**Kick-off: tracked sludge cleaning robot, 700 mm size**

Contractors who clean flooded settling tanks, culverts and ponds now drain them first or send divers in. They need a tethered crawler that drives along the bottom, gathers the settled sludge and pumps it ashore while the basin stays full. We plan 60 a year.

**Work**
- Working width 700 mm, counted across the gathering head.
- Slurry: 160 m³/h at low head, 25 m of head near shut-off, up to 40% solids, stones to 38 mm.
- Travel at 3 m/min while cleaning and 15 m/min in transit, up slopes of 20°.
- The head must reach 60 mm below the level the tracks stand on, and lift its front 140 mm clear.
- Crusted sludge must be loosened; sites have flushing water at 25 bar.
- Fresh water to 30 m deep, outdoors, gritty.

**Size and mass**
- Without the discharge hose, at most 1,800 mm long, 850 wide and 750 high, for the hatches and the van.
- Aim for 380 kg. The customers' hoists are rated at 500 kg.

**It connects to**
- The existing shore station: oil at 160 bar, up to 95 l/min, through 50 m of pressure, return and drain hose.
- One umbilical with 48 V, a CAN pair and a video pair.
- A 4 inch cam-and-groove coupler on the discharge hose.

The operator steers by picture only. A stop on shore cuts oil and power, and everything must then stand still.

**Cost and shop**
Works cost of 30,000 euros, with at most 5,000 euros in total for patterns and special tools. We are a plate-work and machining shop. Our foundry pours steel and ductile iron, but no high-chromium iron. Our tumbler takes pieces up to 300 mm long.

## Design

## What 30 m, 38 mm and 95 litres ask for

At 30 m the water presses with 2.9 bar. Every dry space and every turning shaft has to hold that, in grit. Stones of 38 mm set the smallest passage from the mouth to the hose. The oil is the tightest limit: pump, gathering drive, lift and tracks must share 95 l/min.

## Where the pump, the motors and the valves go

| Choice | Alternative | Why it loses |
|---|---|---|
| Pump on the head, directly behind the hood, tilting with it | Pump in the chassis with a flexible suction hose | A 100 mm hose bends at some 400 mm radius. That takes the length from about 1,560 to near 2,000, over the 1,800 limit, and makes a place for stones to lodge |
| Auger motor on top of the hood, driving by chain | Motor on the auger's end | The motor is 152 long. Inside 700 mm it would cut the mouth from 622 to about 530 |
| Valves aboard | Valves ashore | Five drives need ten 50 m lines, not a supply and a return |
| Vortex impeller | Channel impeller | More efficient, but stones and rag must pass its channels and a close running gap |
| Welded plate | Cast hood, housing and chassis | Patterns for these would break the 5,000 euro tool budget at 60 a year |

## Sharing the oil

The pump takes 67 l/min, the auger 17, the lift 4 and each track 3 while cleaning: 94 in all. The pump's valve is a pressure-compensated regulator, so it holds 2,200 rpm whatever its load, as long as the other drives leave it 67 of the 95. In transit the pump stands still and each track gets its full flow.

## Four drives, need against supply

- **Tracks.** A 20° slope with 444 kg, sludge included, needs 444 × 9.81 × sin 20° = 1.5 kN. Two wheel motors of 450 N m on sprockets of 103 mm pitch radius pull 8.7 kN. The rest is for hose drag and mud. Nine teeth at 72 mm give 648 mm a turn, so 15 m/min is 23 rpm, or 7.3 l/min from 315 cm³. The motors' own taper bearings carry the sprockets, and two ties between their flanges take the moment of the tracks' pull.
- **Lift.** Hood, auger, pump and sludge load the pivot with about 400 N m (estimate). Two 50/25 cylinders, relieved at 60 bar, pull 8.8 kN each. At the worst lever, 106 mm with the head lowest, that is 1,870 N m. The surplus breaks the head out of packed sludge, and the relief valves spare the hood.
- **Auger.** At 3 m/min through 100 mm of sludge, the 622 mm mouth takes 11 m³/h. One turn of a 200 mm flight at 140 pitch on a 76 tube moves 3.8 litres, so both halves at 100 rpm move 45 m³/h. At the motor's 330 N m peak the 16B chain pulls 330 / 0.053 = 6.2 kN, against a 60 kN breaking load.
- **Impeller.** 55 N m at 2,200 rpm is 12.7 kW. At an assumed 45% efficiency that lifts 160 m³/h of water 13 m.

## A motor that just clears the hood

The motor lies along the hood's rear slope, its axis 44.5 mm from it, and its flange has a radius of 43. This sets the chain at 26 pitches; 24 would put the motor into the hood. Thirteen teeth on both wheels keep it 1:1. The chain runs in oil at fixed centres, with an acetal guide beside each strand.

## Letting stones through, and keeping grit out

The grille's slots are 41 wide, 3 more than the largest stone. The vanes stand 44 mm above the wear plate, so even a 41 mm stone that slips through the grille also passes under the vanes. The casing's whole bottom is a replaceable 450 HB plate. Two silicon carbide seals stand in tandem, with an oil chamber between slurry and bearings. Rollers, idlers and auger bearings run in oil behind floating metal face seals.

## Holding the housing dry

The lid is 10 mm plate with two 38 mm ribs. Each rib carries 0.294 MPa × 176 mm over a 459 mm opening: 1.36 kN m on 6.2 cm³, or 220 MPa, and 230 where the rib tapers, against 355 for S355. Thirty-eight M10 screws at 55 mm pitch press the gasket.

## Pieces and how the shop makes them

| Pieces | Material | Process and what it asks |
|---|---|---|
| Chassis, housing, hood, arms, deck | S355, some S235 | Laser, fold or roll, weld. Bores and threads that must line up are cut after welding |
| Small cut plates | S355, stainless 304 | Tumbled up to 300 mm; exposed edges of larger plates get a 0.4 chamfer |
| Rollers, sprocket hubs | C45 | Turned |
| Axles, collars, sleeves | Stainless 304 | Turned, the same for rollers and idlers |
| Pump shaft, auger stubs, pins | Stainless 420 | Turned |
| Volute | Cast steel | Sand cast round one core; steel lets the outlet be welded on |
| Impeller | Ductile iron | Sand cast, turned, broached |
| Sprockets, wear plate | 450 HB steel | Laser |
| Manifold | Aluminium 6061-T6 | Milled; some 10 kg lighter than the same block in steel |
| Gaskets, scraper | NBR, natural rubber | Laser-cut sheet, no moulds |

Motors, cylinders, valves, tracks, chain, bearings, seals, fittings, camera and lamps are bought.

## Hoses that follow the head

Black hoses arch from the housing's front wall to the head. The auger motor's pair hangs in a slack bow inboard of the pivot. Four more run from the rear wall to the travel motors. Inside, steel tubes join the manifold to the wall unions. A converter makes 24 V for one board that switches valves and lamps. Flushing water feeds a square tube with two jets ahead of the auger. A shore stop removes the 48 V and the oil; every valve springs shut, and counterbalance valves stop the tracks.

## Building and opening it up

1. Weld and paint the chassis, housing and head.
2. Fit the oil-filled wheels, travel motors and sprockets. Set the idlers back 35 mm, lay on the tracks and tension them.
3. Lower in and shim the housing, then the tray with valves and electronics.
4. Build the pump downward from its bearing column.
5. Fit auger, chain drive and pump to the head, pin on head and cylinders, and close the lid.

Eight screws free the pump from its wear plate; eight more open the chain case.

## Check against the brief

- **700 mm width:** met across the head, with 700 from the right side plate to the chain case's cover. The mouth is 622, so passes must overlap.
- **160 m³/h, 25 m, 40% solids:** to be tested.
- **38 mm stones:** met under the vanes, with 44. The grille's slots are 41 between bars of 5, because slots of 38 would leave a stone of full size nothing to spare. Whether stones still stick there is to be tested.
- **3 and 15 m/min:** 15 met; smooth running at 3 to be tested.
- **20° slope:** met for pull; grip on sludge to be tested.
- **60 down, 140 up:** met. The flights reach 70 below the tracks, and the raised head's shoes clear 160. Behind them the rubber lip clears 138, and the suction box only 45.
- **Crust:** jets fitted for 25 bar; effect to be tested.
- **30 m:** to be tested. The face seals are rated at 3 bar, so there is almost no reserve. The travel motors' own shaft seals stand in the grit without a depth rating; their maker must confirm 2.9 bar, or they need face seals too.
- **Envelope:** met, about 1,560 × 733 × 669 over hoses, bolts and camera, against 1,800 × 850 × 750.
- **380 kg:** missed, about 424 estimated. With 20 kg of sludge it stays under the 500 kg hoist rating, before the spreader bar. Will the buyer take 424 and, on top, the brakes that the stop needs? Shedding 44 kg and their weight means reworking housing and chassis, at a cost.
- **Shore connections:** met for the umbilical's socket and the 4 inch coupler. Oil flow is to be tested: the settings add up to 94 of 95 l/min, but only the pump's valve is pressure-compensated. The other flows must be measured under load, and their valves' currents limited to suit.
- **Steering by picture:** one camera and two lamps are fitted; the view in stirred-up water is to be tested.
- **Stop on shore:** missed, and still to be tested. The shut valves hold lift and auger, but on a slope the tracks creep, as their motors leak. The travel motors need spring-applied brakes, for which room must be found: the two motors end only 40 mm apart. The impeller runs on until the water slows it. At 230 rad/s its 0.03 kg m² (estimate) hold ½ × 0.03 × 230² = 0.8 kJ, and the water at first takes 12.7 kJ a second, so it should stand within seconds; to be timed.
- **30,000 euros and tool budget:** not costed, which must be done before release. Plate work, shared wheel parts and only two cast pieces serve them.

Two more points stay open. The ductile iron impeller will wear faster than high-chromium iron; its life in grit is to be tested. The lift has no position sensor; if trials show that the picture doesn't give the head's height, it needs one. The robot must hang from a spreader bar, because slings to a single hook would lie on the camera. They could slip and drop it, so each robot is delivered with a bar as wide as its housing, rated for 500 kg, with its four slings fixed on. Bar, slings, added brakes and hanging hose may weigh 500 − 444 = 56 kg together. That rests on the estimated 424, so the hung load must be weighed, hoses full, before a 500 kg hoist takes it.

The model that follows doesn't have the travel brakes yet, and they hold up its release. The bar and its slings aren't drawn yet either.

design.py (build123d, millimetres) builds the pieces and their assembly, and ends with product, the parts list, where each made piece names the folder of its shop programs. Its other words: bodies: what moves as one, the first standing still; joins: how the copies of a body hold; joints: a tree, each at 0 in the pose drawn; loops: pins that close a linkage; couples: gears, screws, belts and cables; rolls: how it runs on the floor; cables: drawn only; order: each copy with the way it comes from, and how far; show: about six seconds of the product at work; along: threaded on before the wire is fixed; yearly: how many are made in a year; spec: the ratings, loads, sizes and flows of such a product; drives: what moves each axis; tools: tool points with their payload; tolerances: datums, sizes and fits that matter, by piece. Part 1 of 4:

FILE: design.py
"""Tracked sludge cleaning robot, 700 mm working width. The front is -y; y = 0 is the front row of lid screws."""

import math
from collections import namedtuple

from build123d import *


X, Y, Z = Vector(1, 0, 0), Vector(0, 1, 0), Vector(0, 0, 1)
SIDES = (1, -1)  # right, left
BASE = (Align.CENTER, Align.CENTER, Align.MIN)
COARSE = {3: 0.5, 4: 0.7, 6: 1, 8: 1.25, 10: 1.5, 12: 1.75, 16: 2}
CLEAR = {3: 3.4, 4: 4.5, 6: 6.6, 8: 9, 10: 11, 12: 13.5}
CAP_HEAD = {3: (5.5, 2.5), 4: (7, 3), 6: (10, 5), 8: (13, 6), 10: (16, 8), 12: (18, 10)}  # across, key
HEXAGON = {8: (13, 5.3, 6.8, 2.4), 10: (16, 6.4, 8.4, 3), 12: (18, 7.5, 10.8, 3.6), 16: (24, 10, 14.8, 4.8)}  # flats, head, nut, nylon collar
KEYS = {6: (6, 3.5, 2.8), 8: (7, 4, 3.3), 10: (8, 5, 3.3)}  # DIN 6885 by width: height, depth in shaft, depth in hub
PLUG_M, PLUG_L = 10, 8
EDGE_BREAK = 0.4  # cut edges that a hand meets are broken before coating: small pieces are tumbled, and large plates chamfered by this much
FACE_SEAL, SEAL_POCKET, SEAL_GAP = (38, 51, 20), (54, 9), 2  # floating metal face seal: bore, outside, height; the square seat of each half; the gap between the seats


def polar(radius, angle):
    return radius * math.cos(math.radians(angle)), radius * math.sin(math.radians(angle))


def circle_of(diameter, count, start=0):
    return [polar(diameter / 2, start + 360 * k / count) for k in range(count)]


# A drilled hole: d to depth, then a thread (tap, pitch, tap_depth), a reamed size or a countersink.
Drilling = namedtuple("Drilling", "at along d depth tap pitch tap_depth ream sink", defaults=(0, 0, 0, 0, 0))


def tapped(spots, z, m, through=0, blind=0, along=-Z, pitch=0, sink=0):
    """Tapped holes that start at height z; without z the spots are points in space."""
    pitch = pitch or COARSE[m]
    length = blind or through + 2 * pitch
    return [Drilling(Vector(*p) if z is None else Vector(*p, z), along, round(round((m - pitch) * 20) / 20, 2), length + 1.6 * pitch, m, pitch, length, 0, sink) for p in spots]


def reamed(spots, z, d, through):
    return [Drilling(Vector(*p, z), -Z, d - 0.5, through + 3, ream=d) for p in spots]


def oil_port(place, along, wall):
    """A filling hole through a wall, for a taper plug DIN 906."""
    return [tapped([place], None, PLUG_M, blind=PLUG_L + 3, along=along, pitch=1)[0]._replace(depth=max(wall + 2, PLUG_L + 5))]


def grooved(radius, groove):
    root, low, high = groove
    return [(radius, low), (root, low), (root, high), (radius, high)]


# ---------------------------------------------------------------- undercarriage
TRACK_X, TRACK_W = 245, 150
TRACK_PITCH, TRACK_LINKS, SPROCKET_TEETH = 72, 31, 9  # rubber track 150 x 72 x 31
TRACK_INNER, TRACK_CARCASS, TRACK_LUG, TRACK_HORN = 90, 18, 14, 20
WHEEL_Z = TRACK_INNER + TRACK_CARCASS + TRACK_LUG
WHEELBASE = TRACK_PITCH * (TRACK_LINKS - SPROCKET_TEETH) / 2
IDLER_Y = -150
SPROCKET_Y = IDLER_Y + WHEELBASE
BEAM_Y = IDLER_Y + WHEELBASE / 2
ROLLER_D, ROLLER_W, ROLLER_STEP = 90, 112, 166
ROLLER_Z = WHEEL_Z - TRACK_INNER + ROLLER_D / 2
ROLLER_YS = [BEAM_Y + k * ROLLER_STEP for k in (-1, 0, 1)]
CHASSIS_X, CHASSIS_T, CHASSIS_TOP = 158, 8, 280  # inner faces of the chassis plates
BEAM_W, BEAM_L, BEAM_T, BEAM_TOP, BEAM_FOOT, BEND_R = 158, 428, 6, 160, 55, 10
BEAM_MID = (BEAM_W - BEAM_T) / 2
BEAM_PATH = [(-BEAM_MID, BEAM_FOOT - BEAM_TOP), (-BEAM_MID, -BEAM_T / 2), (BEAM_MID, -BEAM_T / 2), (BEAM_MID, BEAM_FOOT - BEAM_TOP)]
GUARD_X, GUARD_T, GUARD_H, GUARD_RISE = TRACK_X + BEAM_W / 2, 5, 200, 10
GUARD_SCREWS = [(BEAM_Y + k * ROLLER_STEP / 2, 128) for k in SIDES]
BEAM_HOLES = tapped([(BEAM_W / 2, z - BEAM_TOP, y - BEAM_Y) for y, z in GUARD_SCREWS], None, 6, BEAM_T, along=-X)
BEAM_WINDOW = (120, 84)  # sludge falls through these
FORK_BACK, FORK_H, BRIDGE_T = 108, 50, 12
TAKE_UP, SET_BACK, JACK_L = 12, 35, 80  # the idler goes forward to tension the track, and back to let the horns over its rim
BULKHEAD_T, BULKHEAD_Y = 12, BEAM_Y - BEAM_L / 2
BULKHEAD_HOLES = tapped([(0, 0)], BULKHEAD_T, 16, BULKHEAD_T)
CROSS_TUBE, CROSS_YS, CROSS_Z = (80, 60, 4, 8), (130, 400), 185  # width, height, wall, corner
FOOT_YS, FOOT_Z, FOOT_STEP, FOOT_T, FOOT_H = (80, 470), 262, 50, 10, 60
FOOT_SHIM = (80, 32, 2)  # picked to fill the gap that lets the housing down between the chassis plates
FOOT_SCREWS = [(y + k * FOOT_STEP / 2, FOOT_Z) for y in FOOT_YS for k in SIDES]
TRAVEL_PILOT, TRAVEL_PCD, TRAVEL_FLANGE, TRAVEL_NOSE, TRAVEL_TURN, TRAVEL_SLOT = 100, 125, 16, 36, 45, 44  # wheel flange for four M12
TRAVEL_SHAFT, TRAVEL_SHOULDER, TRAVEL_PORTS, TRAVEL_PORT_R = 32, 52, (-78, -114), 100
TRAVEL_SCREWS = [(SPROCKET_Y + y, WHEEL_Z + z) for y, z in circle_of(TRAVEL_PCD, 4)]
TIE_D, TIE_L = 22, 2 * (CHASSIS_X - TRAVEL_FLANGE)  # two ties between the motors' flanges take the moment of the tracks' pull
TIE_HOLES = [h for s in SIDES for h in tapped([(0, 0)], s * TIE_L / 2, 12, blind=24, along=-s * Z)]
DISC_T, SPROCKET_PCD, SPROCKET_TIP, HUB_D, HUB_L = 20, 100, 112, 60, 60
HUB_FACE = TRACK_X - DISC_T / 2 - CHASSIS_X - TRAVEL_SHOULDER
# Turned outlines are (radius, z) or (radius, z, chamfer).
SPROCKET_HUB = [(TRAVEL_SHAFT / 2, 0, 0.5), (HUB_D / 2, 0, 1), (HUB_D / 2, HUB_FACE - 14), (61, HUB_FACE - 14, 1), (61, HUB_FACE, 0.5),
                (HUB_D / 2 - 0.15, HUB_FACE), (HUB_D / 2 - 0.15, HUB_L, 1), (TRAVEL_SHAFT / 2, HUB_L, 0.5)]
SPROCKET_HOLES = [Drilling(Vector(*p, DISC_T), -Z, CLEAR[10], DISC_T + 1) for p in circle_of(SPROCKET_PCD, 6)]
SPROCKET_HUB_HOLES = tapped(circle_of(SPROCKET_PCD, 6), HUB_FACE, 10, 14)
WHEEL_BEARING = (20, 47, 14)  # 6204, in oil
WHEEL_SEAT, WHEEL_HOLE, AXLE_L = 32, 32, BEAM_W - 2 * BEAM_T
WHEEL_FIT, WHEEL_SHOULDER = WHEEL_BEARING[1] - 0.02, WHEEL_SEAT - 0.1  # the turning outer rings sit lightly tight (M7), and the shoulders don't load them
WHEEL_END = [(SEAL_POCKET[0] / 2, ROLLER_W / 2, 0.7), (SEAL_POCKET[0] / 2, ROLLER_W / 2 - SEAL_POCKET[1]), (WHEEL_FIT / 2, ROLLER_W / 2 - SEAL_POCKET[1], 0.5),
             (WHEEL_FIT / 2, WHEEL_SHOULDER), (WHEEL_HOLE / 2, WHEEL_SHOULDER)]
WHEEL_BORE = WHEEL_END + [(r, -z, *edge) for r, z, *edge in WHEEL_END[::-1]]
WAIST_D, WAIST_W = 46, 56
ROLLER = [(ROLLER_D / 2, -ROLLER_W / 2, 2), (ROLLER_D / 2, -WAIST_W / 2), (WAIST_D / 2, -WAIST_W / 2), (WAIST_D / 2, WAIST_W / 2),
          (ROLLER_D / 2, WAIST_W / 2), (ROLLER_D / 2, ROLLER_W / 2, 2), *WHEEL_BORE]
IDLER_SEAT, IDLER_HUB_D, WHEEL_PLUG_Z = 64, 68, -21
IDLER_HUB = [(IDLER_HUB_D / 2, -ROLLER_W / 2, 1), (IDLER_HUB_D / 2, -DISC_T / 2), (IDLER_SEAT / 2 - 0.15, -DISC_T / 2), (IDLER_SEAT / 2 - 0.15, ROLLER_W / 2, 1), *WHEEL_BORE]
ROLLER_HOLES, IDLER_HUB_HOLES = [oil_port((0, d / 2, WHEEL_PLUG_Z), -Y, (d - WHEEL_HOLE) / 2) for d in (WAIST_D, IDLER_HUB_D)]
AXLE_JOURNAL, AXLE_END = WHEEL_BEARING[0] - 0.02, AXLE_L / 2 - 0.5  # short of the collars, so that its screws clamp the bearings
AXLE = [(0, -AXLE_END), (AXLE_JOURNAL / 2, -AXLE_END, 1), (AXLE_JOURNAL / 2, -WHEEL_SEAT), (13, -WHEEL_SEAT), (13, WHEEL_SEAT),
        (AXLE_JOURNAL / 2, WHEEL_SEAT), (AXLE_JOURNAL / 2, AXLE_END, 1), (0, AXLE_END)]
AXLE_HOLES = [h for s in SIDES for h in tapped([(0, 0)], s * AXLE_END, 10, blind=22, along=-s * Z)]
COLLAR_AT, COLLAR_D, AXLE_RING, RING_RECESS = ROLLER_W / 2 + SEAL_GAP, 64, (WHEEL_BEARING[0], 1.5), (11.2, 2)  # each collar holds the standing half of a face seal, and an O-ring on the axle
COLLAR_L = AXLE_L / 2 - COLLAR_AT
COLLAR = [(SEAL_POCKET[0] / 2, 0, 0.7), (COLLAR_D / 2, 0, 0.5), (COLLAR_D / 2, COLLAR_L, 1), (WHEEL_BEARING[0] / 2, COLLAR_L, 0.3), (WHEEL_BEARING[0] / 2, SEAL_POCKET[1] + RING_RECESS[1]),
          (RING_RECESS[0], SEAL_POCKET[1] + RING_RECESS[1]), (RING_RECESS[0], SEAL_POCKET[1]), (SEAL_POCKET[0] / 2, SEAL_POCKET[1])]
SLEEVE_AT, SLEEVE_D = WHEEL_SEAT + WHEEL_BEARING[2], 28
SLEEVE_L = COLLAR_AT + SEAL_POCKET[1] - SLEEVE_AT
SLEEVE = [(WHEEL_BEARING[0] / 2, 0, 0.3), (SLEEVE_D / 2, 0, 0.3), (SLEEVE_D / 2, SLEEVE_L, 0.3), (WHEEL_BEARING[0] / 2, SLEEVE_L, 0.3)]

# ---------------------------------------------------------------- housing
LID_PITCH, LID_ACROSS, LID_ALONG, LID_MARGIN, BOX_R = 55, 9, 10, 40, 75
BOX_W, BOX_L = LID_ACROSS * LID_PITCH + 2 * LID_MARGIN, LID_ALONG * LID_PITCH + 2 * LID_MARGIN
BOX_Y = LID_ALONG * LID_PITCH / 2
FRONT_Y, REAR_Y = BOX_Y - BOX_L / 2, BOX_Y + BOX_L / 2
FLOOR_T, WALL_T, WALL_H, RIM_T, RIM_W, GASKET_T, SQUEEZE, LID_T = 6, 6, 182, 20, 58, 3, 0.5, 10
FLOOR_Z = CHASSIS_TOP + FLOOR_T
RIM_Z = FLOOR_Z + WALL_H
LID_Z = RIM_Z + RIM_T + GASKET_T - SQUEEZE
LID_TOP = LID_Z + LID_T
LID_SCREWS = [((i - LID_ACROSS / 2) * LID_PITCH, (j - LID_ALONG / 2) * LID_PITCH) for i in range(LID_ACROSS + 1) for j in range(LID_ALONG + 1)
              if i in (0, LID_ACROSS) or j in (0, LID_ALONG)]
RIM_HOLES = tapped(LID_SCREWS, RIM_T, 10, blind=13.8)
RIB_L, RIB_H, RIB_T, RIB_YS = 430, 38, 10, (BOX_Y - 95, BOX_Y + 95)
FOOT_HOLES = tapped([(y - BOX_Y, z - CHASSIS_TOP) for y, z in FOOT_SCREWS], FOOT_T, 10, FOOT_T)
WALL_PATH = [(s * (BOX_W - WALL_T) / 2, y) for s, y in ((-1, 0), (-1, (WALL_T - BOX_L) / 2), (1, (WALL_T - BOX_L) / 2), (1, 0))]
# Unions and glands in the walls, as (x, z), with 24 degree cones to ISO 8434-1.
SMALL_UNION, LARGE_UNION, GLAND_M, LINK_M = 18, 30, 16, 20
FRONT_SMALL = {"auger a": (-138, 325), "auger b": (-100, 325), "drain": (62, 325), "right up": (135, 385), "right down": (135, 425), "left up": (-135, 385), "left down": (-135, 425)}
FRONT_LARGE = {"pump feed": (115, 330), "pump return": (-52, 330)}
REAR_SMALL = {"right a": (44, 339), "right b": (80, 377), "left a": (-44, 339), "left b": (-80, 377), "drain": (160, 425)}
REAR_LARGE = {"return": (130, 320), "supply": (130, 372)}
FRONT_GLANDS, VENT = {"camera": (-97, 368), "lamp": (90, 400)}, (-85, 410)
REAR_GLAND, UMBILICAL = (-70, 435), (0, 435)
FRONT_WALL_HOLES = tapped([(x, -BOX_L / 2, z - FLOOR_Z) for x, z in (*FRONT_GLANDS.values(), VENT)], None, GLAND_M, WALL_T, along=Y, pitch=1.5)
REAR_WALL_HOLES = [h for (x, z), m in ((REAR_GLAND, GLAND_M), (UMBILICAL, LINK_M)) for h in tapped([(-x, -BOX_L / 2, z - FLOOR_Z)], None, m, WALL_T, along=Y, pitch=1.5)]
UNION_IN, UNION_OUT, STUD_OUT, TEE_OUT, GLAND_OUT = 30, 48, 28, 22, 21  # how far the fittings reach
# The robot is hoisted from a spreader bar as wide as its housing. The rear eyes stand out past the lid's edge, and also take the tether's cable grip
EYE_X, EYE_Z, EYE_T, EYE_OUT = 212, 420, 10, 48

# ---------------------------------------------------------------- lift
LIFT_X, PIVOT, TOP_PIN = 212, (-195, 290), (-185, 412)
RAISED, LIFT_RANGE = 15, (-12.3, 26.6)  # degrees from the working position: as drawn, and at the ends of the cylinders' stroke
PIN_D, CHEEK_T, CHEEK_GAP, CHEEK_TOP, CHEEK_PLATE_L, CHEEK_PLATE_T = 20, 10, 50, 398, 110, 8
CHEEK_HOLES = reamed([PIVOT, TOP_PIN], CHEEK_T, PIN_D, CHEEK_T)
CHEEK_BOSS_T = 6
CHEEK_BOSS_HOLES = reamed([(0, 0)], CHEEK_BOSS_T, PIN_D, CHEEK_BOSS_T)
LUG_T, LUG_GAP = 8, 32
BOSS_D, BOSS_L, BUSH = 40, CHEEK_GAP - 1, (PIN_D, 23, 20)
ARM_T, BOSS_HOLE, ARM_ROOM = 20, 20, 12  # the lowered arms clear the lugs of the fully tensioned tracks by ARM_ROOM
ARM_BOSS = [(BOSS_HOLE / 2, 0), (BOSS_D / 2 - 0.15, 0, 1), (BOSS_D / 2 - 0.15, BOSS_L, 1), (BOSS_HOLE / 2, BOSS_L)]
ARM_BOSS_HOLES = [h._replace(sink=BUSH[1] + 1.5) for h in reamed([(0, 0)], BOSS_L, BUSH[1], BOSS_L)]
PIN_FLATS, PIN_HEAD, PIN_THREAD = 30, 12, 24
LONG_GRIP, SHORT_GRIP = CHEEK_GAP + 2 * (CHEEK_T + CHEEK_BOSS_T), LUG_GAP + 2 * LUG_T
BARREL_D, BORE_D, ROD_D, STROKE, CLOSED, BARREL_END = 63, 50, 25, 80, 316, 284
CYLINDER_PORTS, CYLINDER_PORT_OUT = (62, 235), 48


def pin_outline(grip):
    shank, end = PIN_D / 2 - 0.03, -grip + 0.3
    return [(0, end - PIN_THREAD), (8, end - PIN_THREAD, 1.5), (8, end - 4), (6.5, end - 4), (6.5, end), (shank, end, 0.8), (shank, 0),
            (18, 0), (18, PIN_HEAD - 2), (14.5, PIN_HEAD), (0, PIN_HEAD)]


# ---------------------------------------------------------------- head: in the working position, from the auger's axis
AUGER_Y, AUGER_Z = -565, 105
HOOD_LEFT, HOOD_RIGHT, SHELL_T, PLATE_T, LEFT_T = -280, 342, 6, 8, 12
HOOD_TOP, HOOD_REAR, HOOD_LIP, HOOD_SLOPE, HOOD_SKIRT = 116, 120, -115, 164, -90  # outer faces; y + z on the slope
SKIRT_R = 3  # the skirt's corners stand out under the side plates
SHOE_W, SHOE_T, SHOE_FLAT, SHOE_END, SHOE_RISE = 40, 6, (-92, 78), 34, 25  # the head rides on two shoes, which keep the flights 5 above the floor
HOOD_SOLE, SHOE_MID = SHOE_T - AUGER_Z, SHOE_T / 2 - AUGER_Z
SHOE_RUN, SHOE_LIFT = polar(SHOE_END, SHOE_RISE)
SHOE_PATH = [(SHOE_FLAT[0] - SHOE_RUN, SHOE_MID + SHOE_LIFT), *[(y, SHOE_MID) for y in SHOE_FLAT], (SHOE_FLAT[1] + SHOE_RUN, SHOE_MID + SHOE_LIFT)]
SOLE_FRONT, SOLE_REAR = [y + s * SHOE_T / 2 * math.tan(math.radians(SHOE_RISE / 2)) for y, s in zip(SHOE_FLAT, SIDES)]
SOLE_SLOPE = math.tan(math.radians(SHOE_RISE))
SHELL_SLOPE = HOOD_SLOPE - SHELL_T / 2 * math.sqrt(2)
SHELL_PATH = [(HOOD_LIP, HOOD_TOP - SHELL_T / 2), (SHELL_SLOPE - HOOD_TOP + SHELL_T / 2, HOOD_TOP - SHELL_T / 2),
              (HOOD_REAR - SHELL_T / 2, SHELL_SLOPE - HOOD_REAR + SHELL_T / 2), (HOOD_REAR - SHELL_T / 2, HOOD_SKIRT)]
SIDE_OUTLINE = [(HOOD_LIP - 2, HOOD_TOP + 2, 4), (HOOD_SLOPE - HOOD_TOP + 1, HOOD_TOP + 2, 16), (HOOD_REAR + 2, HOOD_SLOPE - HOOD_REAR + 1, 16),
                (HOOD_REAR + 2, HOOD_SOLE + (HOOD_REAR + 2 - SOLE_REAR) * SOLE_SLOPE, 5), (SOLE_REAR, HOOD_SOLE, BEND_R), (SOLE_FRONT, HOOD_SOLE, BEND_R),
                (HOOD_LIP - 10, HOOD_SOLE + (SOLE_FRONT - HOOD_LIP + 10) * SOLE_SLOPE, 4)]
END_RIM_T, END_RIM_W, END_RIM_FOOT = 10, 30, -76  # set flush with the hood's end and welded from inside
HOOD_RIB_Y, HOOD_RIB_T = -85, 10  # carries the toes of the forks to the side plates
END_SCREWS = [(-92, 95), (-27, 95), (38, 95), (99, 28), (99, -62)]
END_RIM_HOLES = tapped(END_SCREWS, END_RIM_T, 10, END_RIM_T)
PUMP_X, PUMP_Y, DECK_TOP, DECK_T = -16, -241, 118, 10
SUCTION_W, SUCTION_REAR, SUCTION_T, SUCTION_FLOOR, SUCTION_LAND = 190, 88, 5, 45, 6  # the floor stands out by a land for its weld
SUCTION_FRONT = AUGER_Y + HOOD_REAR - PUMP_Y
SUCTION_H, SUCTION_MID = DECK_TOP - DECK_T - SUCTION_FLOOR, (SUCTION_W - SUCTION_T) / 2
SUCTION_PATH = [(SUCTION_MID, SUCTION_FRONT), (SUCTION_MID, SUCTION_REAR - SUCTION_T / 2), (-SUCTION_MID, SUCTION_REAR - SUCTION_T / 2), (-SUCTION_MID, SUCTION_FRONT)]
SUCTION_R = 60
WING_W, WING_TIP, WING_TAPER, WING_R = 80, 30, 50, 10  # the suction floor runs on along the hood's back, and carries the arms' heels to both ends
WING_HOLES = [(s * 150, SUCTION_FRONT + WING_W / 2) for s in SIDES]  # tooling holes, which also drain the wings
ARM_HEEL, ARM_KNEE = 40, 150  # how wide each arm stands on its wing, and the angle at which the heel runs into the arm's hollow
GRILLE_W, GRILLE_T, GRILLE_SLOT, GRILLE_BAR, GRILLE_SLOTS = 248, 4, 41, 5, 4  # the slots are narrower than the free way under the impeller
WINDOW_W, WINDOW_H, WINDOW_Z = GRILLE_SLOTS * (GRILLE_SLOT + GRILLE_BAR) - GRILLE_BAR, 60, -29
GRILLE_SCREWS = [(s * (GRILLE_W / 2 - 12), k * 20) for s in SIDES for k in SIDES]
GRILLE_HOLES = [Drilling(Vector(*p, GRILLE_T), -Z, CLEAR[6], GRILLE_T + 1, sink=13.6) for p in GRILLE_SCREWS]
SCRAPER_L, SCRAPER_H, SCRAPER_T, STRIP_H, STRIP_T, SCRAPER_Z = 590, 35, 10, 20, 5, -80  # clamped behind the hood, so that stones find no edge inside
SCRAPER_X, SCRAPER_SCREWS = 25, [(k * 110 - 275, 0) for k in range(6)]
SHELL_HOLES = (tapped([(HOOD_REAR, WINDOW_Z + z, PUMP_X + x - HOOD_LEFT) for x, z in GRILLE_SCREWS], None, 6, SHELL_T, along=-X)
               + tapped([(HOOD_REAR, SCRAPER_Z, SCRAPER_X + x - HOOD_LEFT) for x, _ in SCRAPER_SCREWS], None, 6, SHELL_T, along=-X))
ROD_PIN, POST_TOE, POST_KNEE, POST_TOP, POST_BACK, WEB_T, WEB_R = (20, 213), -107, -78, 157, -3, 5, 7
LUG_HOLES = reamed([ROD_PIN], LUG_T, PIN_D, LUG_T)
WEB_PATH = [(POST_TOE + 4, HOOD_TOP + 1.5), (POST_KNEE + 1.5, POST_TOP - WEB_T / 2), (POST_BACK, POST_TOP - WEB_T / 2)]
SEAT_L, SEAT_W, SEAT_T, SEAT_X = 610, 64, 6, 35
SEAT_Y = POST_BACK - SEAT_W / 2  # welded against the forks' ears
BAR, BAR_L, BAR_Y, CAP_T = (35, 35, 3, 5), 694, -48.5, 3
BAR_Z = POST_TOP + SEAT_T + BAR[1] / 2
TAB_X, TAB_L, TAB_W, TAB_T = 150, 40, 26, 5
TAB_Y = BAR_Y + BAR[0] / 2 + TAB_W / 2
SEAT_HOLES = [(s * TAB_X - SEAT_X, TAB_Y - SEAT_Y) for s in SIDES]
JET_X, JET_DIP, JET_SOCKET_D, JET_SOCKET_L, JET_M, JET_COUPLING_L = 112, 35, 20, 30, 14, 48
BAR_HOLES = [Drilling(Vector(s * JET_X, -BAR[0] / 2, 0), Y, 10, 6) for s in SIDES] + [Drilling(Vector(0, 0, BAR[1] / 2), -Z, 14, 6)]
JET_SOCKET_HOLES = [tapped([(0, 0)], JET_SOCKET_L, JET_M, blind=13, pitch=1.5)[0]._replace(depth=JET_SOCKET_L + 8)]
PORT_M, INLET_D, INLET_H = 18, 25, 14
INLET_HOLES = tapped([(0, 0)], INLET_H, PORT_M, INLET_H, pitch=1.5)

# ---------------------------------------------------------------- auger and its chain drive
CHAIN_PITCH, CHAIN_TEETH, CHAIN_LINKS, CHAIN_LEAN = 25.4, 13, 26, 32  # 16B-1
CHAIN_ROLLER, CHAIN_WHEEL_L, CHAIN_WHEEL_T, CHAIN_SHAFT, CHAIN_SHOULDER = 15.88, 40, 16.2, 32, 10
CHAIN_RUN, CHAIN_SLACK = (CHAIN_LINKS - CHAIN_TEETH) / 2, 0.4  # pitches between the wheels, and how much closer these stand
CHAIN_C, CHAIN_R = CHAIN_PITCH * CHAIN_RUN - CHAIN_SLACK, CHAIN_PITCH / 2 / math.sin(math.pi / CHAIN_TEETH)
CHAIN_X = HOOD_LEFT - CHAIN_SHOULDER - CHAIN_WHEEL_L + CHAIN_WHEEL_T / 2
CASE_L, CASE_W, CASE_D, CASE_T, CASE_R, COVER_T, CASE_GASKET_T, POST_D = 325, 180, 51, 5, 50, 5, 2, 16  # the case is filled with oil up to the plug in its cover
CASE = Rot(0, 0, 90 - CHAIN_LEAN) * Pos(CHAIN_C / 2, 0)  # the chain case's middle on the left side plate
CASE_PATH = [(s * (CASE_L - CASE_T) / 2, y) for s, y in ((-1, 0), (-1, (CASE_T - CASE_W) / 2), (1, (CASE_T - CASE_W) / 2), (1, 0))]
CASE_POSTS = [(x, s * (CASE_W / 2 - CASE_T - POST_D / 2)) for x in (-108, -36, 36, 108) for s in SIDES]
POST_HOLES = tapped([(0, 0)], CASE_D, 8, blind=17)
COVER_HOLES = tapped([(0, 0)], COVER_T, PLUG_M, COVER_T, pitch=1)
GUIDE_L, GUIDE_W, GUIDE_H, GUIDE_FACE, GUIDE_LEAD = 110, 16, CASE_D, 66, 45  # a guide on the middle posts, clamped by the cover, takes the swing of each strand
GUIDE_HOLES = [Drilling(Vector(x, y - GUIDE_FACE, GUIDE_H), -Z, POST_D + 0.5, GUIDE_H + 1) for x, y in CASE_POSTS[2:6:2]]
AUGER_MOTOR = polar(CHAIN_C, 90 - CHAIN_LEAN)
SAE_PILOT, SAE_BOLTS, SAE_FLANGE, SAE_TURN = 82.55, 106.4, 15, -45  # SAE J744 face A, two bolts, bedded in flange sealant
AUGER_MOTOR_SCREWS = [(AUGER_MOTOR[0] + y, AUGER_MOTOR[1] + z) for y, z in circle_of(SAE_BOLTS, 2, SAE_TURN)]
AUGER_PORTS, AUGER_PORT_R, AUGER_PORT_TURN = (-100, -130), 75, -58
AUGER_BEARING, AUGER_CLIP, BEARING_FLOAT = (35, 72, 17), (75, 2.5, 6.4), 0.5  # 6207 in oil, its DIN 472 ring, and its play each way
CARTRIDGE_D, CARTRIDGE_PILOT, CARTRIDGE_FLANGE, CARTRIDGE_L, CARTRIDGE_SEAT, END_CAP_T = 135, 86, 12, 35, 4, 6
CARTRIDGE_SHOULDER, CARTRIDGE_POCKET = CARTRIDGE_SEAT + AUGER_BEARING[2] + BEARING_FLOAT, CARTRIDGE_L - SEAL_POCKET[1]
CARTRIDGE_GROOVE = (AUGER_CLIP[0] / 2, CARTRIDGE_SEAT - BEARING_FLOAT - 2.65, CARTRIDGE_SEAT - BEARING_FLOAT)
CAP_PLUG = (0, 27)
CAP_HOLES = tapped([CAP_PLUG], END_CAP_T, PLUG_M, END_CAP_T, pitch=1)
FACE_RING, FACE_GROOVE = (90, 3), (4, 2.3)  # O-ring inside the bolts of each cartridge and of the cap; its groove's width and depth
CARTRIDGE_SCREWS = circle_of(112, 4, 45)
CARTRIDGE = [(36, -PLATE_T + 0.5, 1), (CARTRIDGE_PILOT / 2 - 0.15, -PLATE_T + 0.5, 1), (CARTRIDGE_PILOT / 2 - 0.15, 0), (CARTRIDGE_D / 2, 0, 0.5),
             (CARTRIDGE_D / 2, CARTRIDGE_FLANGE, 1), (44, CARTRIDGE_FLANGE), (44, CARTRIDGE_L, 5), (SEAL_POCKET[0] / 2, CARTRIDGE_L, 0.7), (SEAL_POCKET[0] / 2, CARTRIDGE_POCKET),
             (22, CARTRIDGE_POCKET), (22, CARTRIDGE_SHOULDER + 1), (30, CARTRIDGE_SHOULDER + 1), (30, CARTRIDGE_SHOULDER), (36, CARTRIDGE_SHOULDER), *grooved(36, CARTRIDGE_GROOVE)[::-1]]
CARTRIDGE_HOLES = [Drilling(Vector(*p, CARTRIDGE_FLANGE), -Z, CLEAR[10], CARTRIDGE_FLANGE + 1) for p in CARTRIDGE_SCREWS]
LEFT_PLATE_HOLES = tapped(CARTRIDGE_SCREWS, LEFT_T, 10, LEFT_T) + tapped(AUGER_MOTOR_SCREWS, LEFT_T, 12, LEFT_T)
TUBE_D, TUBE_WALL, AUGER_HUB_AT, AUGER_HUB_L, AUGER_COLLAR, CROSS_BOLT_AT, CROSS_HOLE = 76.1, 4, CARTRIDGE_L + SEAL_GAP, 60, 4, 72, 12.5
TUBE_L = HOOD_RIGHT - HOOD_LEFT - 2 * (AUGER_HUB_AT + AUGER_COLLAR)


def auger_hub_outline(stock=0):
    """With stock, as it is welded in."""
    pocket, bore = SEAL_POCKET[0] / 2 - stock, AUGER_BEARING[0] / 2 - stock
    return [(bore, SEAL_POCKET[1], 1.5), (pocket, SEAL_POCKET[1]), (pocket, 0, 0.7), (38, 0, 0.5), (38, AUGER_COLLAR), (33.9, AUGER_COLLAR), (33.9, AUGER_HUB_L, 1.5), (bore, AUGER_HUB_L)]


AUGER_HUB_HOLES = [Drilling(Vector(33.9, 0, CROSS_BOLT_AT - AUGER_HUB_AT), -X, CROSS_HOLE, 72)]
TUBE_HOLES = [Drilling(Vector(TUBE_D / 2, 0, s * ((HOOD_RIGHT - HOOD_LEFT) / 2 - CROSS_BOLT_AT)), -X, CROSS_HOLE, 80) for s in SIDES]
AUGER_D, AUGER_PITCH, FLIGHT_T, FLIGHT_INNER, FLIGHT_START, FLIGHT_TURN = 200, 140, 6, TUBE_D / 2 + 0.2, 49, 30
FLIGHT_GAP = 0.8  # degrees of root gap between the half turns, which are butt-welded
STUB_R, STUB_SEAT = AUGER_BEARING[0] / 2 - 0.015, AUGER_BEARING[0] / 2 + 0.005  # a slip fit in the hub, and k6 in the bearing
STUB_RING, STUB_GROOVE = (31.5, 2), (15.9, 52, 54.65)  # an O-ring keeps the oil from the cross bolt's hole
STUB_INNER = [(21, CARTRIDGE_SEAT), (STUB_SEAT, CARTRIDGE_SEAT), (STUB_SEAT, CARTRIDGE_SHOULDER), (STUB_R, CARTRIDGE_SHOULDER + 2), *grooved(STUB_R, STUB_GROOVE),
              (STUB_R, AUGER_HUB_AT + AUGER_HUB_L - 2, 2), (0, AUGER_HUB_AT + AUGER_HUB_L - 2)]
STUB_END = 1 - CHAIN_SHOULDER - CHAIN_WHEEL_L
TAIL_STUB = [(0, -4), (21, -4, 1), *STUB_INNER]
DRIVE_STUB = [(0, STUB_END), (CHAIN_SHAFT / 2 - 0.01, STUB_END, 0.8), (CHAIN_SHAFT / 2 - 0.01, -CHAIN_SHOULDER), (21, -CHAIN_SHOULDER, 0.5), *STUB_INNER]
STUB_HOLES = [Drilling(Vector(STUB_R, 0, CROSS_BOLT_AT), -X, CROSS_HOLE, 40)]
DRIVE_STUB_HOLES = tapped([(0, 0)], STUB_END, 8, blind=18, along=Z)
# Washers on shaft ends: screw, across, thickness
HUB_WASHER, WHEEL_WASHER, IMPELLER_WASHER = (12, 48, 8), (8, 44, 5), (10, 42, 6)
# Keys: (width, length, shaft diameter, z of the middle), on the shaft's +x side.
TRAVEL_KEY, STUB_KEY, AUGER_MOTOR_KEY = (10, 50, TRAVEL_SHAFT, TRAVEL_SHOULDER + 29), (10, 36, CHAIN_SHAFT, -29), (10, 36, CHAIN_SHAFT, 29)

# ---------------------------------------------------------------- slurry pump: from its axis, 17 above the volute's foot
OUTLET, OUTLET_D, OUTLET_PIPE, OUTLET_TOP = (40, -140), 100, 118, 96
OUTLET_ANGLE = math.degrees(math.atan2(OUTLET[1], OUTLET[0]))
VOLUTE_R, VOLUTE_GROWTH, VOLUTE_WALL, VOLUTE_FOOT, VOLUTE_H, VOLUTE_ROUND, DRAFT = 140, 6, 9, -17, 91, 46, 1.5
NECK_D, NECK_TOP, NECK_BORE, EAR_D, EAR_H, EAR_ROOT = 150, 105, 100, 30, 12, 13
NECK_LEAD, NECK_LEAD_ANGLE, NECK_LEAD_R = 4, 15, 1  # lead-in for the seal housing's greased O-ring, ISO 3601-2: length, angle, radius of its edges
NECK_MOUTH = NECK_BORE + 2 * NECK_LEAD * math.tan(math.radians(NECK_LEAD_ANGLE))
NECK_SEAT = [(0, 60), (NECK_BORE / 2, 60), (NECK_BORE / 2, NECK_TOP - NECK_LEAD, NECK_LEAD_R), (NECK_MOUTH / 2, NECK_TOP, NECK_LEAD_R), (NECK_D / 2, NECK_TOP), (NECK_D / 2, NECK_TOP + 1), (0, NECK_TOP + 1)]
EAR_TOP, COLUMN_TURN = VOLUTE_FOOT + EAR_H, 20
# Ears round the scroll and on both sides of the outlet, as (centre, distance, angle)
EARS = [((0, 0), r, a) for r, a in ((160, 30), (158, 66), (155, 101), (154, 136), (148, 215), (165, 338))] + [(OUTLET, 77, a) for a in (210, 355)]
VOLUTE_EARS, EAR_ROOTS = [[(x + u, y + v) for (x, y), r, a in EARS for u, v in [polar(r - inward, a)]] for inward in (0, EAR_ROOT)]
COLUMN_PCD = 128
COLUMN_SCREWS = circle_of(COLUMN_PCD, 8, 22.5)
VOLUTE_EAR_HOLES = [Drilling(Vector(*p, EAR_TOP), -Z, CLEAR[10], EAR_H + 4) for p in VOLUTE_EARS]
VOLUTE_HOLES = tapped(circle_of(COLUMN_PCD, 8, 22.5 + COLUMN_TURN), NECK_TOP, 8, blind=14.5)
WEAR_T, EYE_D, VOLUTE_GASKET_T = 6, 120, 2  # the wear plate is the whole bottom of the casing, and covers the deck
PUMP_Z = DECK_TOP + WEAR_T + 0.8 * VOLUTE_GASKET_T - VOLUTE_FOOT
DECK_HOLES = tapped(VOLUTE_EARS, DECK_T, 10, DECK_T)
# A vortex impeller: it is drawn back from the wear plate, and grains of 38 pass under its vanes
IMPELLER_D, VANES, VANE_T, IMPELLER_NOSE, SHROUD_Z, IMPELLER_BACK, SHROUD_BEVEL, IMPELLER_HUB, IMPELLER_BORE = 220, 6, 10, 26, 55, 66, 6, 50, 25
VANE = [polar(48, 0), polar(76, 32), polar(101, 60)]
# Two mechanical seals in tandem, each with its seat above it, so that the slurry's pressure closes the faces and holds the seats in
CHAMBER_D, CHAMBER_FLOOR, CHAMBER_TOP, SEAL_SEAT, SEAL_RING, SEAL_HEAD, UPPER_SEAT = 70, 100, 133, (45, 8), 41, 22, 128
LOWER_SEAT, SEAL_WASHER = IMPELLER_BACK + SEAL_HEAD, (30.1, 42, 2.5)
SEAL_WASHER_Z = UPPER_SEAT - SEAL_HEAD - SEAL_WASHER[2]
SHAFT_CLIP, SHAFT_GROOVE = (1.5, 3.5, 5), (14.3, SEAL_WASHER_Z - 1.6, SEAL_WASHER_Z)  # DIN 471 ring: thickness, width, lugs
SHAFT_WAY, VOLUTE_GROOVE, COLUMN_GROOVE = 33, (47.6, 92, 96), (32.6, 126, 130)  # O-ring grooves: root radius, from, to
SEAL_HOUSING = [(CHAMBER_D / 2, 72, 3), (NECK_BORE / 2 - 0.05, 72, 1.5), *grooved(NECK_BORE / 2 - 0.05, VOLUTE_GROOVE), (NECK_BORE / 2 - 0.05, NECK_TOP),
                (NECK_D / 2, NECK_TOP, 1), (NECK_D / 2, CHAMBER_TOP, 1), (CHAMBER_D / 2, CHAMBER_TOP, 1.2), (CHAMBER_D / 2, CHAMBER_FLOOR), (SHAFT_WAY / 2, CHAMBER_FLOOR),
                (SHAFT_WAY / 2, LOWER_SEAT + SEAL_SEAT[1]), (SEAL_SEAT[0] / 2, LOWER_SEAT + SEAL_SEAT[1]), (SEAL_SEAT[0] / 2, LOWER_SEAT, 0.7), (CHAMBER_D / 2, LOWER_SEAT)]
# The chamber's oil wets the lower seal; the column's own oil stands over the upper seal and both bearings
CHAMBER_PLUG_Z, COLUMN_PLUG_Z = 117, 245
SEAL_HOUSING_HOLES = ([Drilling(Vector(*p, CHAMBER_TOP), -Z, CLEAR[8], CHAMBER_TOP - NECK_TOP + 1) for p in COLUMN_SCREWS]
                      + oil_port((0, NECK_D / 2, CHAMBER_PLUG_Z), -Y, (NECK_D - CHAMBER_D) / 2))
# Taper roller bearing 30206
TAPER_BORE = 30  # bore
TAPER_OD = 62  # outside diameter
TAPER_T = 17.25  # width in all, back to back
TAPER_B = 16  # width of the inner ring
TAPER_CW = 14  # width of the outer ring
TAPER_RI = 1  # inner ring: corner radius at the back, smallest
TAPER_RO = 1.0  # outer ring: corner radius at the back, smallest
TAPER_ROLLER = 7.5  # roller diameter, middle
TAPER_N = 16  # rollers
TAPER_ANGLE = 13.856  # outer raceway from the axis
TAPER_LEAN = 11.927  # roller axis from the shaft's axis
TAPER_APEX = -100.123  # height where the cones meet
TAPER_S = 111.295  # from there to the roller's middle
PUMP_CLIP, LOWER_CUP, UPPER_CUP = (65, 2, 5.5), 152, 224  # DIN 472 ring
SHIM_T = 1  # a DIN 988 shim is picked for 0.05 of end play in the bearings
CLIP_GROOVE, PILOT_GROOVE = (UPPER_CUP + SHIM_T, UPPER_CUP + SHIM_T + 2.15), (41.55, 295, 297.65)
COLUMN_D, COLUMN_FOOT, COLUMN_TOP, COLUMN_HEAD, MOTOR_SQUARE, MOTOR_PILOT = 96, 148, 300, 15, 95, 80  # ISO 3019-2 face 80 B4
COLUMN_SQUARE, CUP_SEAT, PILOT_L = COLUMN_D + 1, TAPER_OD / 2 - 0.02, 8


def column_outline(stock=0):
    """With stock, as its ribs are welded on."""
    seat, pilot = CUP_SEAT - stock, MOTOR_PILOT / 2 - stock
    return [(SEAL_SEAT[0] / 2, 123, 0.7), (CHAMBER_D / 2 - 0.05, 123, 1), *grooved(CHAMBER_D / 2 - 0.05, COLUMN_GROOVE), (CHAMBER_D / 2 - 0.05, CHAMBER_TOP),
            (NECK_D / 2, CHAMBER_TOP, 1), (NECK_D / 2, COLUMN_FOOT, 2), (COLUMN_D / 2, COLUMN_FOOT), (COLUMN_D / 2, COLUMN_TOP - COLUMN_HEAD), (63, COLUMN_TOP - COLUMN_HEAD), (63, COLUMN_TOP, 0.5),
            (pilot, COLUMN_TOP, 0.7 + stock), *grooved(pilot, PILOT_GROOVE)[::-1], (pilot, COLUMN_TOP - PILOT_L), (34, COLUMN_TOP - PILOT_L), (34, UPPER_CUP + 8), (seat, UPPER_CUP + 8, 1 + stock),
            *grooved(seat, (PUMP_CLIP[0] / 2, *CLIP_GROOVE))[::-1], (seat, LOWER_CUP), (26, LOWER_CUP), (26, 141), (SHAFT_WAY / 2, 141),
            (SHAFT_WAY / 2, UPPER_SEAT + SEAL_SEAT[1]), (SEAL_SEAT[0] / 2, UPPER_SEAT + SEAL_SEAT[1])]


MOTOR_SCREWS = circle_of(103, 4, 45)
COLUMN_FOOT_HOLES = [Drilling(Vector(*p, CHAMBER_TOP), Z, CLEAR[8], COLUMN_FOOT - CHAMBER_TOP + 1) for p in COLUMN_SCREWS]
COLUMN_HOLES = tapped(MOTOR_SCREWS, COLUMN_TOP, 8, COLUMN_HEAD)
COLUMN_PORT = oil_port((-COLUMN_D / 2, 0, COLUMN_PLUG_Z), X, COLUMN_D / 2 - 34)
GUSSET_T, GUSSET_H, PUMP_EYE_Z = 6, COLUMN_TOP - COLUMN_HEAD - COLUMN_FOOT, 245
DRIVE_D, CONE_SEAT, COUPLING_Z, COUPLING_L = 20, TAPER_BORE / 2 + 0.01, UPPER_CUP + 1, 66
PUMP_SHAFT = [(0, IMPELLER_NOSE + 2), (IMPELLER_BORE / 2 - 0.01, IMPELLER_NOSE + 2, 0.8), (IMPELLER_BORE / 2 - 0.01, IMPELLER_BACK), (15, IMPELLER_BACK, 0.5), *grooved(15, SHAFT_GROOVE),
              (15, LOWER_CUP - 2), (CONE_SEAT, LOWER_CUP), (CONE_SEAT, LOWER_CUP + TAPER_T), (19, LOWER_CUP + TAPER_T), (19, UPPER_CUP - TAPER_T), (CONE_SEAT, UPPER_CUP - TAPER_T), (CONE_SEAT, COUPLING_Z, 0.8),
              (DRIVE_D / 2 - 0.01, COUPLING_Z), (DRIVE_D / 2 - 0.01, COUPLING_Z + 32, 0.8), (0, COUPLING_Z + 32)]
PUMP_SHAFT_HOLES = tapped([(0, 0)], IMPELLER_NOSE + 2, 10, blind=23, along=Z)
IMPELLER_KEY, COUPLING_KEY, PUMP_MOTOR_KEY = (8, 32, IMPELLER_BORE, 47), (6, 25, DRIVE_D, COUPLING_Z + 16), (6, 25, DRIVE_D, -25)
COUPLING = [(DRIVE_D / 2, 0, 0.5), (19, 0, 1), (19, COUPLING_L, 1), (DRIVE_D / 2, COUPLING_L, 0.5)]
NIPPLE_L, G4, G4_PITCH, G4_L, G4_RELIEF, CAM_L = 52, 113.03, 2.309, 22, (54.5, 5), 64  # ISO 228 G4
NIPPLE = [(OUTLET_D / 2, 0, 0.5), (OUTLET_PIPE / 2, 0, 3), (OUTLET_PIPE / 2, NIPPLE_L - G4_L - G4_RELIEF[1]), (G4_RELIEF[0], NIPPLE_L - G4_L - G4_RELIEF[1]), (G4_RELIEF[0], NIPPLE_L - G4_L),
          (G4 / 2, NIPPLE_L - G4_L), (G4 / 2, NIPPLE_L, 1.6), (OUTLET_D / 2, NIPPLE_L, 0.5)]
MOTOR_FLANGE, MOTOR_BODY, MOTOR_COVER, MOTOR_PORT_X = 14, 130, 44, 52
MOTOR_PORT_Z = MOTOR_BODY + MOTOR_COVER / 2
DRAIN_Z, DRAIN_R, DRAIN_WAY = 98, 46, Vector(polar(1, -70))  # the drain's elbow stays 75 from the outlet's axis, clear of the 4 inch hose and its coupler
LONG_ELBOW, SHORT_ELBOW = (22, 38, 28, 90), (18, 18, 14, 70)  # thread, straight, bend radius, tail

# ---------------------------------------------------------------- inside the housing
TRAY_W, TRAY_L, TRAY_T, TRAY_BOSS_D, TRAY_BOSS_H = 430, 450, 5, 20, 14
TRAY_TOP = FLOOR_Z + TRAY_BOSS_H + TRAY_T
TRAY_SCREWS = [(s * 195, k * 205) for s in SIDES for k in SIDES]
TRAY_BOSS_HOLES = tapped([(0, 0)], TRAY_BOSS_H, 6, blind=9)  # blind: the floor under the boss stays whole
MANIFOLD_L, MANIFOLD_W, MANIFOLD_H, MANIFOLD_Y, STATION = 290, 80, 104, -15, 55
LEVEL = {"tank": 18, "a": 42, "pressure": 61, "b": 80}
STATIONS = {"auger": -2 * STATION, "left": -STATION, "lift": 0, "right": STATION, "pump": 2 * STATION}
# Ports to ISO 9974-1, on milled faces, as (place, way out). The pump's valve meters from the supply to "pump feed"; "pump return" runs straight through to the tank port.
PORTS = {f"{name} {level}": (Vector(x, way * MANIFOLD_W / 2, LEVEL[level]), way * Y) for name, x in STATIONS.items() if name != "pump"
         for way in [1 if name in ("left", "right") else -1] for level in "ab"}
LARGE_PORT_M, RETURN_X, SUPPLY_Z = 27, 88, 57
LARGE_PORTS = {name: (Vector(x, way * MANIFOLD_W / 2, z), way * Y) for name, x, way, z in (
    ("pump feed", STATIONS["pump"], -1, LEVEL["b"]), ("pump return", RETURN_X, -1, LEVEL["tank"]), ("return", RETURN_X, 1, LEVEL["tank"]), ("supply", STATIONS["pump"], 1, SUPPLY_Z))}
LARGE_WAYS = {"pump feed": (14, MANIFOLD_W / 2 - 6), "pump return": (19, MANIFOLD_W / 2), "return": (19, MANIFOLD_W / 2), "supply": (19, MANIFOLD_W / 2 - 3)}  # bore, depth
RELIEF_PORTS = [(Vector(STATIONS["lift"], MANIFOLD_W / 2, LEVEL[level]), Y) for level in "ab"]
RELIEF, RELIEF_Z, RELIEF_DRAIN = (56, 86, 30), 51, 6  # its third port seals with an O-ring over a way to the tank gallery
GALLERY_ENDS = [(Vector(s * MANIFOLD_L / 2, 0, LEVEL[level]), s * X) for level in ("tank", "pressure") for s in SIDES]
MANIFOLD_SCREWS = [(s * 130, k * 28) for s in SIDES for k in SIDES]
# Cartridge cavities to ISO 7789, size 27: an ISO 6149 mouth (diameter, depth, angle), the thread, and bores (diameter, depth) that step down by a lead-in at each seal.
VALVE_M, VALVE_THREAD_L, MOUTH, LEAD_IN = 27, 15, (29.4, 3.1, 15), 30
FOUR_WAY, TWO_WAY = ((25, 30), (23, 49), (21, 69), (19, 92)), ((25, 30), (23, 58))
CAVITIES = {name: TWO_WAY if name == "pump" else FOUR_WAY for name in STATIONS}
MOUTH_FOOT = MOUTH[0] / 2 - MOUTH[1] * math.tan(math.radians(MOUTH[2]))
VALVE_TOP, VALVE_PLUG, SENSOR_L = 78, 45, 42
MANIFOLD_HOLES = ([Drilling(p, -out, 14, MANIFOLD_L / 2 - 8) for p, out in GALLERY_ENDS] + [Drilling(p, -out, 12, MANIFOLD_W / 2 - 6) for p, out in [*PORTS.values(), *RELIEF_PORTS]]
                  + [Drilling(p, -out, *LARGE_WAYS[name]) for name, (p, out) in LARGE_PORTS.items()]
                  + [Drilling(Vector(STATIONS["lift"], MANIFOLD_W / 2, LEVEL["tank"]), -Y, RELIEF_DRAIN, MANIFOLD_W / 2 - 6)]
                  + [h for p, out in [*PORTS.values(), *RELIEF_PORTS, *GALLERY_ENDS] for h in tapped([p], None, PORT_M, blind=14.5, along=-out, pitch=1.5)]
                  + [h for p, out in LARGE_PORTS.values() for h in tapped([p], None, LARGE_PORT_M, blind=19, along=-out, pitch=2)]
                  + tapped(MANIFOLD_SCREWS, 0, 8, blind=18, along=Z))
BOARD_W, BOARD_L, BOARD_T, BOARD_AT, STANDOFF_H = 150, 100, 1.6, (-158, 112), 10
BOARD_SCREWS = [(s * (BOARD_W / 2 - 5), k * (BOARD_L / 2 - 5)) for s in SIDES for k in SIDES] + [(13 * s, -23 * s) for s in SIDES]
# Boxes on the tray: (length, width, height), place; each has a lug for a screw at both ends.
UNITS = {"converter": ((100, 58, 28), (0, 145)), "video": ((70, 45, 22), (-185, -130)), "strip": ((70, 22, 18), (190, 125)), "probe": ((24, 16, 8), (185, -130))}
UNIT_LUG = 3
UNIT_SCREWS = [(x, y + s * (size[0] / 2 + 7)) for size, (x, y) in UNITS.values() for s in SIDES]
# Terminals on the board, as (x, y): five valves along one edge, most of the rest along the other.
TERMINALS = {name: (26 * k - 52, -BOARD_L / 2 + 7) for k, name in enumerate(STATIONS)}
TERMINALS |= {name: (x, BOARD_L / 2 - 7) for name, x in (("supply", 56), ("bus", 34), ("front lamp", 12), ("rear lamp", -8), ("sensor", -32), ("probe", -56))} | {"video": (-58, 6)}
STANDOFFS = [(BOARD_AT[0] - y, BOARD_AT[1] + x) for x, y in BOARD_SCREWS]
TRAY_HOLES = tapped(STANDOFFS, TRAY_T, 3, TRAY_T) + tapped(UNIT_SCREWS, TRAY_T, 4, TRAY_T)

# ---------------------------------------------------------------- camera and lamps
BRACKET_T, BRACKET_R, BRACKET_W, WASHER_T = 4, 5, 40, 2
CAMERA_X, CAMERA_H, CAMERA_W = -3 * LID_PITCH, 102, 116

LAMP_H, LAMP_W, LAMP_SLOT, LAMP_DIP, FRONT_LAMP_X = 72, 96, 66, 58, 160
REAR_LAMP_SCREW, REAR_LAMP_TURN, REAR_LAMP_SLIDE = (-2.5 * LID_PITCH, BOX_Y), 70, -15
CAMERA_SCREWS = [(CAMERA_X + s * LID_PITCH / 2, -BOX_Y) for s in SIDES]
FRONT_LAMP_SCREWS = [(-x, y) for x, y in CAMERA_SCREWS]


def bracket_path(width, height):
    x, top = (width + BRACKET_T) / 2, height + BRACKET_W / 2
    return [(-x, top), (-x, BRACKET_T / 2), (x, BRACKET_T / 2), (x, top)]


# ================================================================ sketches and features
def chamfered(points):
    """A turned outline with its chamfers as plain points."""
    out = []
    for before, p, after in zip(points[-1:] + points, points, points[1:] + points[:1]):
        here = Vector(p[:2])
        out += [tuple(here + (Vector(q[:2]) - here).normalized() * p[2])[:2] for q in (before, after)] if len(p) > 2 else [p]
    return out


def half_section(points):
    with BuildSketch(Plane.XZ) as section:
        Polygon(*chamfered(points), align=None)
    return section.sketch


def outline(points):
    """A polygon of (x, y) or (x, y, corner radius)."""
    with BuildSketch() as shape:
        Polygon(*[p[:2] for p in points], align=None)
        for p in points:
            if len(p) > 2:
                fillet(shape.vertices().sort_by_distance((*p[:2], 0))[0], p[2])
    return shape.sketch


def folded(path, thickness, radius):
    """The section of a bent sheet, from its middle line and inside radius."""
    points = [Vector(p) for p in path]
    normals = [Z.cross(b - a).normalized() for a, b in zip(points, points[1:])]
    edges = []
    for hand in SIDES:
        edge = [tuple(points[0] + normals[0] * hand * thickness / 2)[:2]]
        for p, a, b in zip(points[1:], normals, normals[1:]):
            inside = a.cross(b).Z * hand > 0
            edge.append((*tuple(p + (a + b) * (hand * thickness / 2 / (1 + a.dot(b))))[:2], radius + (0 if inside else thickness)))
        edges += (edge + [tuple(points[-1] + normals[-1] * hand * thickness / 2)[:2]])[::-hand]
    return outline(edges)


def holes(spots, d):
    """Round holes in the sketch being drawn."""
    with Locations(*spots):
        Circle(d / 2, mode=Mode.SUBTRACT)


def rod(start, along, d, length, mode=Mode.ADD):
    add(Solid.make_cylinder(d / 2, length, Plane(start, z_dir=along)), mode=mode)


def drill(drillings):
    """Cuts drilled holes, with their points, threads and countersinks, in the part being built."""
    cutters = []
    for h in drillings:
        steps = [(h.tap / 2, 0), (h.tap / 2, h.tap_depth), (h.d / 2, h.tap_depth), (h.d / 2, h.depth)] if h.tap else [(max(h.d, h.ream) / 2, 0), (max(h.d, h.ream) / 2, h.depth), (h.d / 2, h.depth)]
        if h.sink:
            steps[0:1] = [(h.sink / 2, 0), (steps[0][0], h.sink / 2 - steps[0][0])]
        points = list(dict.fromkeys([(0, -1), (steps[0][0], -1), *steps, (0, h.depth + 0.3 * h.d)]))
        cutters.append(Plane(h.at, z_dir=h.along) * Solid.revolve(Face(Wire.make_polygon([(r, 0, z) for r, z in points])), 360, Axis.Z))
    add(cutters, mode=Mode.SUBTRACT)


def key_plane(key):
    width, _, shaft, z = key
    return Plane((shaft / 2 - KEYS[width][1], 0, z), x_dir=Z, z_dir=X)


def keyseat(key):
    with BuildSketch(key_plane(key)) as slot:
        SlotOverall(key[1], key[0])
    return slot.sketch


def keyed_bore(key):
    width, _, shaft, _ = key
    with BuildSketch() as bore:
        Circle(shaft / 2)
        Rectangle(shaft / 2 + KEYS[width][2], width, align=(Align.MIN, Align.CENTER))
    return bore.sketch


def hexagon(flats, z):
    with BuildSketch(Plane.XY.offset(z)) as shape:
        RegularPolygon(flats / 2, 6, major_radius=False)
    return shape.sketch


def box_section(size, plane):
    width, height, wall, corner = size
    with BuildSketch(plane) as tube:
        RectangleRounded(width, height, corner)
        RectangleRounded(width - 2 * wall, height - 2 * wall, corner - wall, mode=Mode.SUBTRACT)
    return tube.sketch


def end_washer(screw, across, thickness):
    with BuildPart() as washer:
        with BuildSketch():
            Circle(across / 2)
            holes([(0, 0)], CLEAR[screw])
        extrude(amount=thickness)
    return washer.part


# ================================================================ undercarriage
def make_hub_washer():
    return end_washer(*HUB_WASHER)


def idler_slot():
    with BuildSketch() as slot:
        with Locations((IDLER_Y + (SET_BACK - TAKE_UP) / 2, WHEEL_Z)):
            SlotCenterToCenter(SET_BACK + TAKE_UP, CLEAR[10])
    return slot.sketch


def make_chassis_plate():
    nose, tail = IDLER_Y - 55, SPROCKET_Y + 88
    with BuildPart() as plate:
        with BuildSketch():
            add(outline([(nose, 70, 40), (-60, 70, 40), (-20, BEAM_FOOT - 10, 40), (520, BEAM_FOOT - 10, 40), (560, WHEEL_Z - 88, 40), (tail, WHEEL_Z - 88, 80), (tail, WHEEL_Z + 88, 80),
                         (595, WHEEL_Z + 88, 30), (545, CHASSIS_TOP, 15), (5, CHASSIS_TOP, 15), (-70, 174, 30), (nose, 174, 40)]))
            holes([(SPROCKET_Y, WHEEL_Z)], TRAVEL_PILOT + 0.3)
            with Locations(Pos(SPROCKET_Y, WHEEL_Z) * Rot(0, 0, TRAVEL_TURN)):
                Rectangle(TRAVEL_PCD, TRAVEL_SLOT, align=(Align.MIN, Align.CENTER), mode=Mode.SUBTRACT)  # the motor's shaft goes in here
            holes([(y, ROLLER_Z) for y in ROLLER_YS], CLEAR[10])
            add(idler_slot(), mode=Mode.SUBTRACT)
            with Locations((sum(CROSS_YS) / 2, 215)):
                SlotOverall(150, 70, mode=Mode.SUBTRACT)
            holes([(y, CROSS_Z) for y in CROSS_YS], 20)  # the cross tubes drain here
            holes(FOOT_SCREWS + TRAVEL_SCREWS, CLEAR[12])
        extrude(amount=CHASSIS_T)
    return plate.part


def make_cross_tube():
    with BuildPart() as tube:
        extrude(box_section(CROSS_TUBE, Plane.YZ), amount=CHASSIS_X, both=True)
    return tube.part


def make_motor_tie():
    with BuildPart() as tie:
        Cylinder(TIE_D / 2, TIE_L)
        drill(TIE_HOLES)
    return tie.part


def make_track_beam():
    with BuildPart() as beam:
        extrude(folded(BEAM_PATH, BEAM_T, BEND_R), amount=BEAM_L / 2, both=True)
        with BuildSketch(Plane.XZ):
            with GridLocations(0, ROLLER_STEP, 1, 2):
                SlotOverall(*BEAM_WINDOW, rotation=90)
        extrude(amount=BEAM_T, mode=Mode.SUBTRACT)
        for y in ROLLER_YS:
            rod((-BEAM_W, ROLLER_Z - BEAM_TOP, y - BEAM_Y), X, CLEAR[10], 2 * BEAM_W, Mode.SUBTRACT)
        drill(BEAM_HOLES)
    return beam.part


def make_beam_bulkhead():
    top, half = BEAM_TOP - WHEEL_Z, BEAM_W / 2 - 3
    with BuildPart() as plate:
        with BuildSketch():
            add(outline([(-half, -28, 3), (half, -28, 3), (half, top - 3, 13), (-half, top - 3, 13)]))
        extrude(amount=BULKHEAD_T)
        drill(BULKHEAD_HOLES)
    return plate.part


def make_track_guard():
    with BuildPart() as guard:
        with BuildSketch():
            with Locations((BEAM_Y, WHEEL_Z + GUARD_RISE)):
                SlotCenterToCenter(WHEELBASE, GUARD_H)
            holes([(y, ROLLER_Z) for y in ROLLER_YS], CLEAR[10])
            holes(GUARD_SCREWS, CLEAR[6])
            with Locations(((IDLER_Y + FORK_BACK + BULKHEAD_Y - BULKHEAD_T) / 2, WHEEL_Z)):
                RectangleRounded(76, 110, 20, mode=Mode.SUBTRACT)  # a spanner reaches the jack screw here
            add(idler_slot(), mode=Mode.SUBTRACT)
        extrude(amount=GUARD_T)
    return guard.part


def make_idler_leg():
    with BuildPart() as leg:
        with BuildSketch():
            Circle(FORK_H / 2)
            Rectangle(FORK_BACK, FORK_H, align=(Align.MIN, Align.CENTER))
            holes([(0, 0)], CLEAR[10])
        extrude(amount=BEAM_T)
    return leg.part


def make_idler_bridge():
    with BuildPart() as bridge:
        Box(AXLE_L, FORK_H, BRIDGE_T, align=BASE)
    return bridge.part


def make_roller():
    with BuildPart() as roller:
        revolve(half_section(ROLLER), Axis.Z)
        drill(ROLLER_HOLES)
    return roller.part
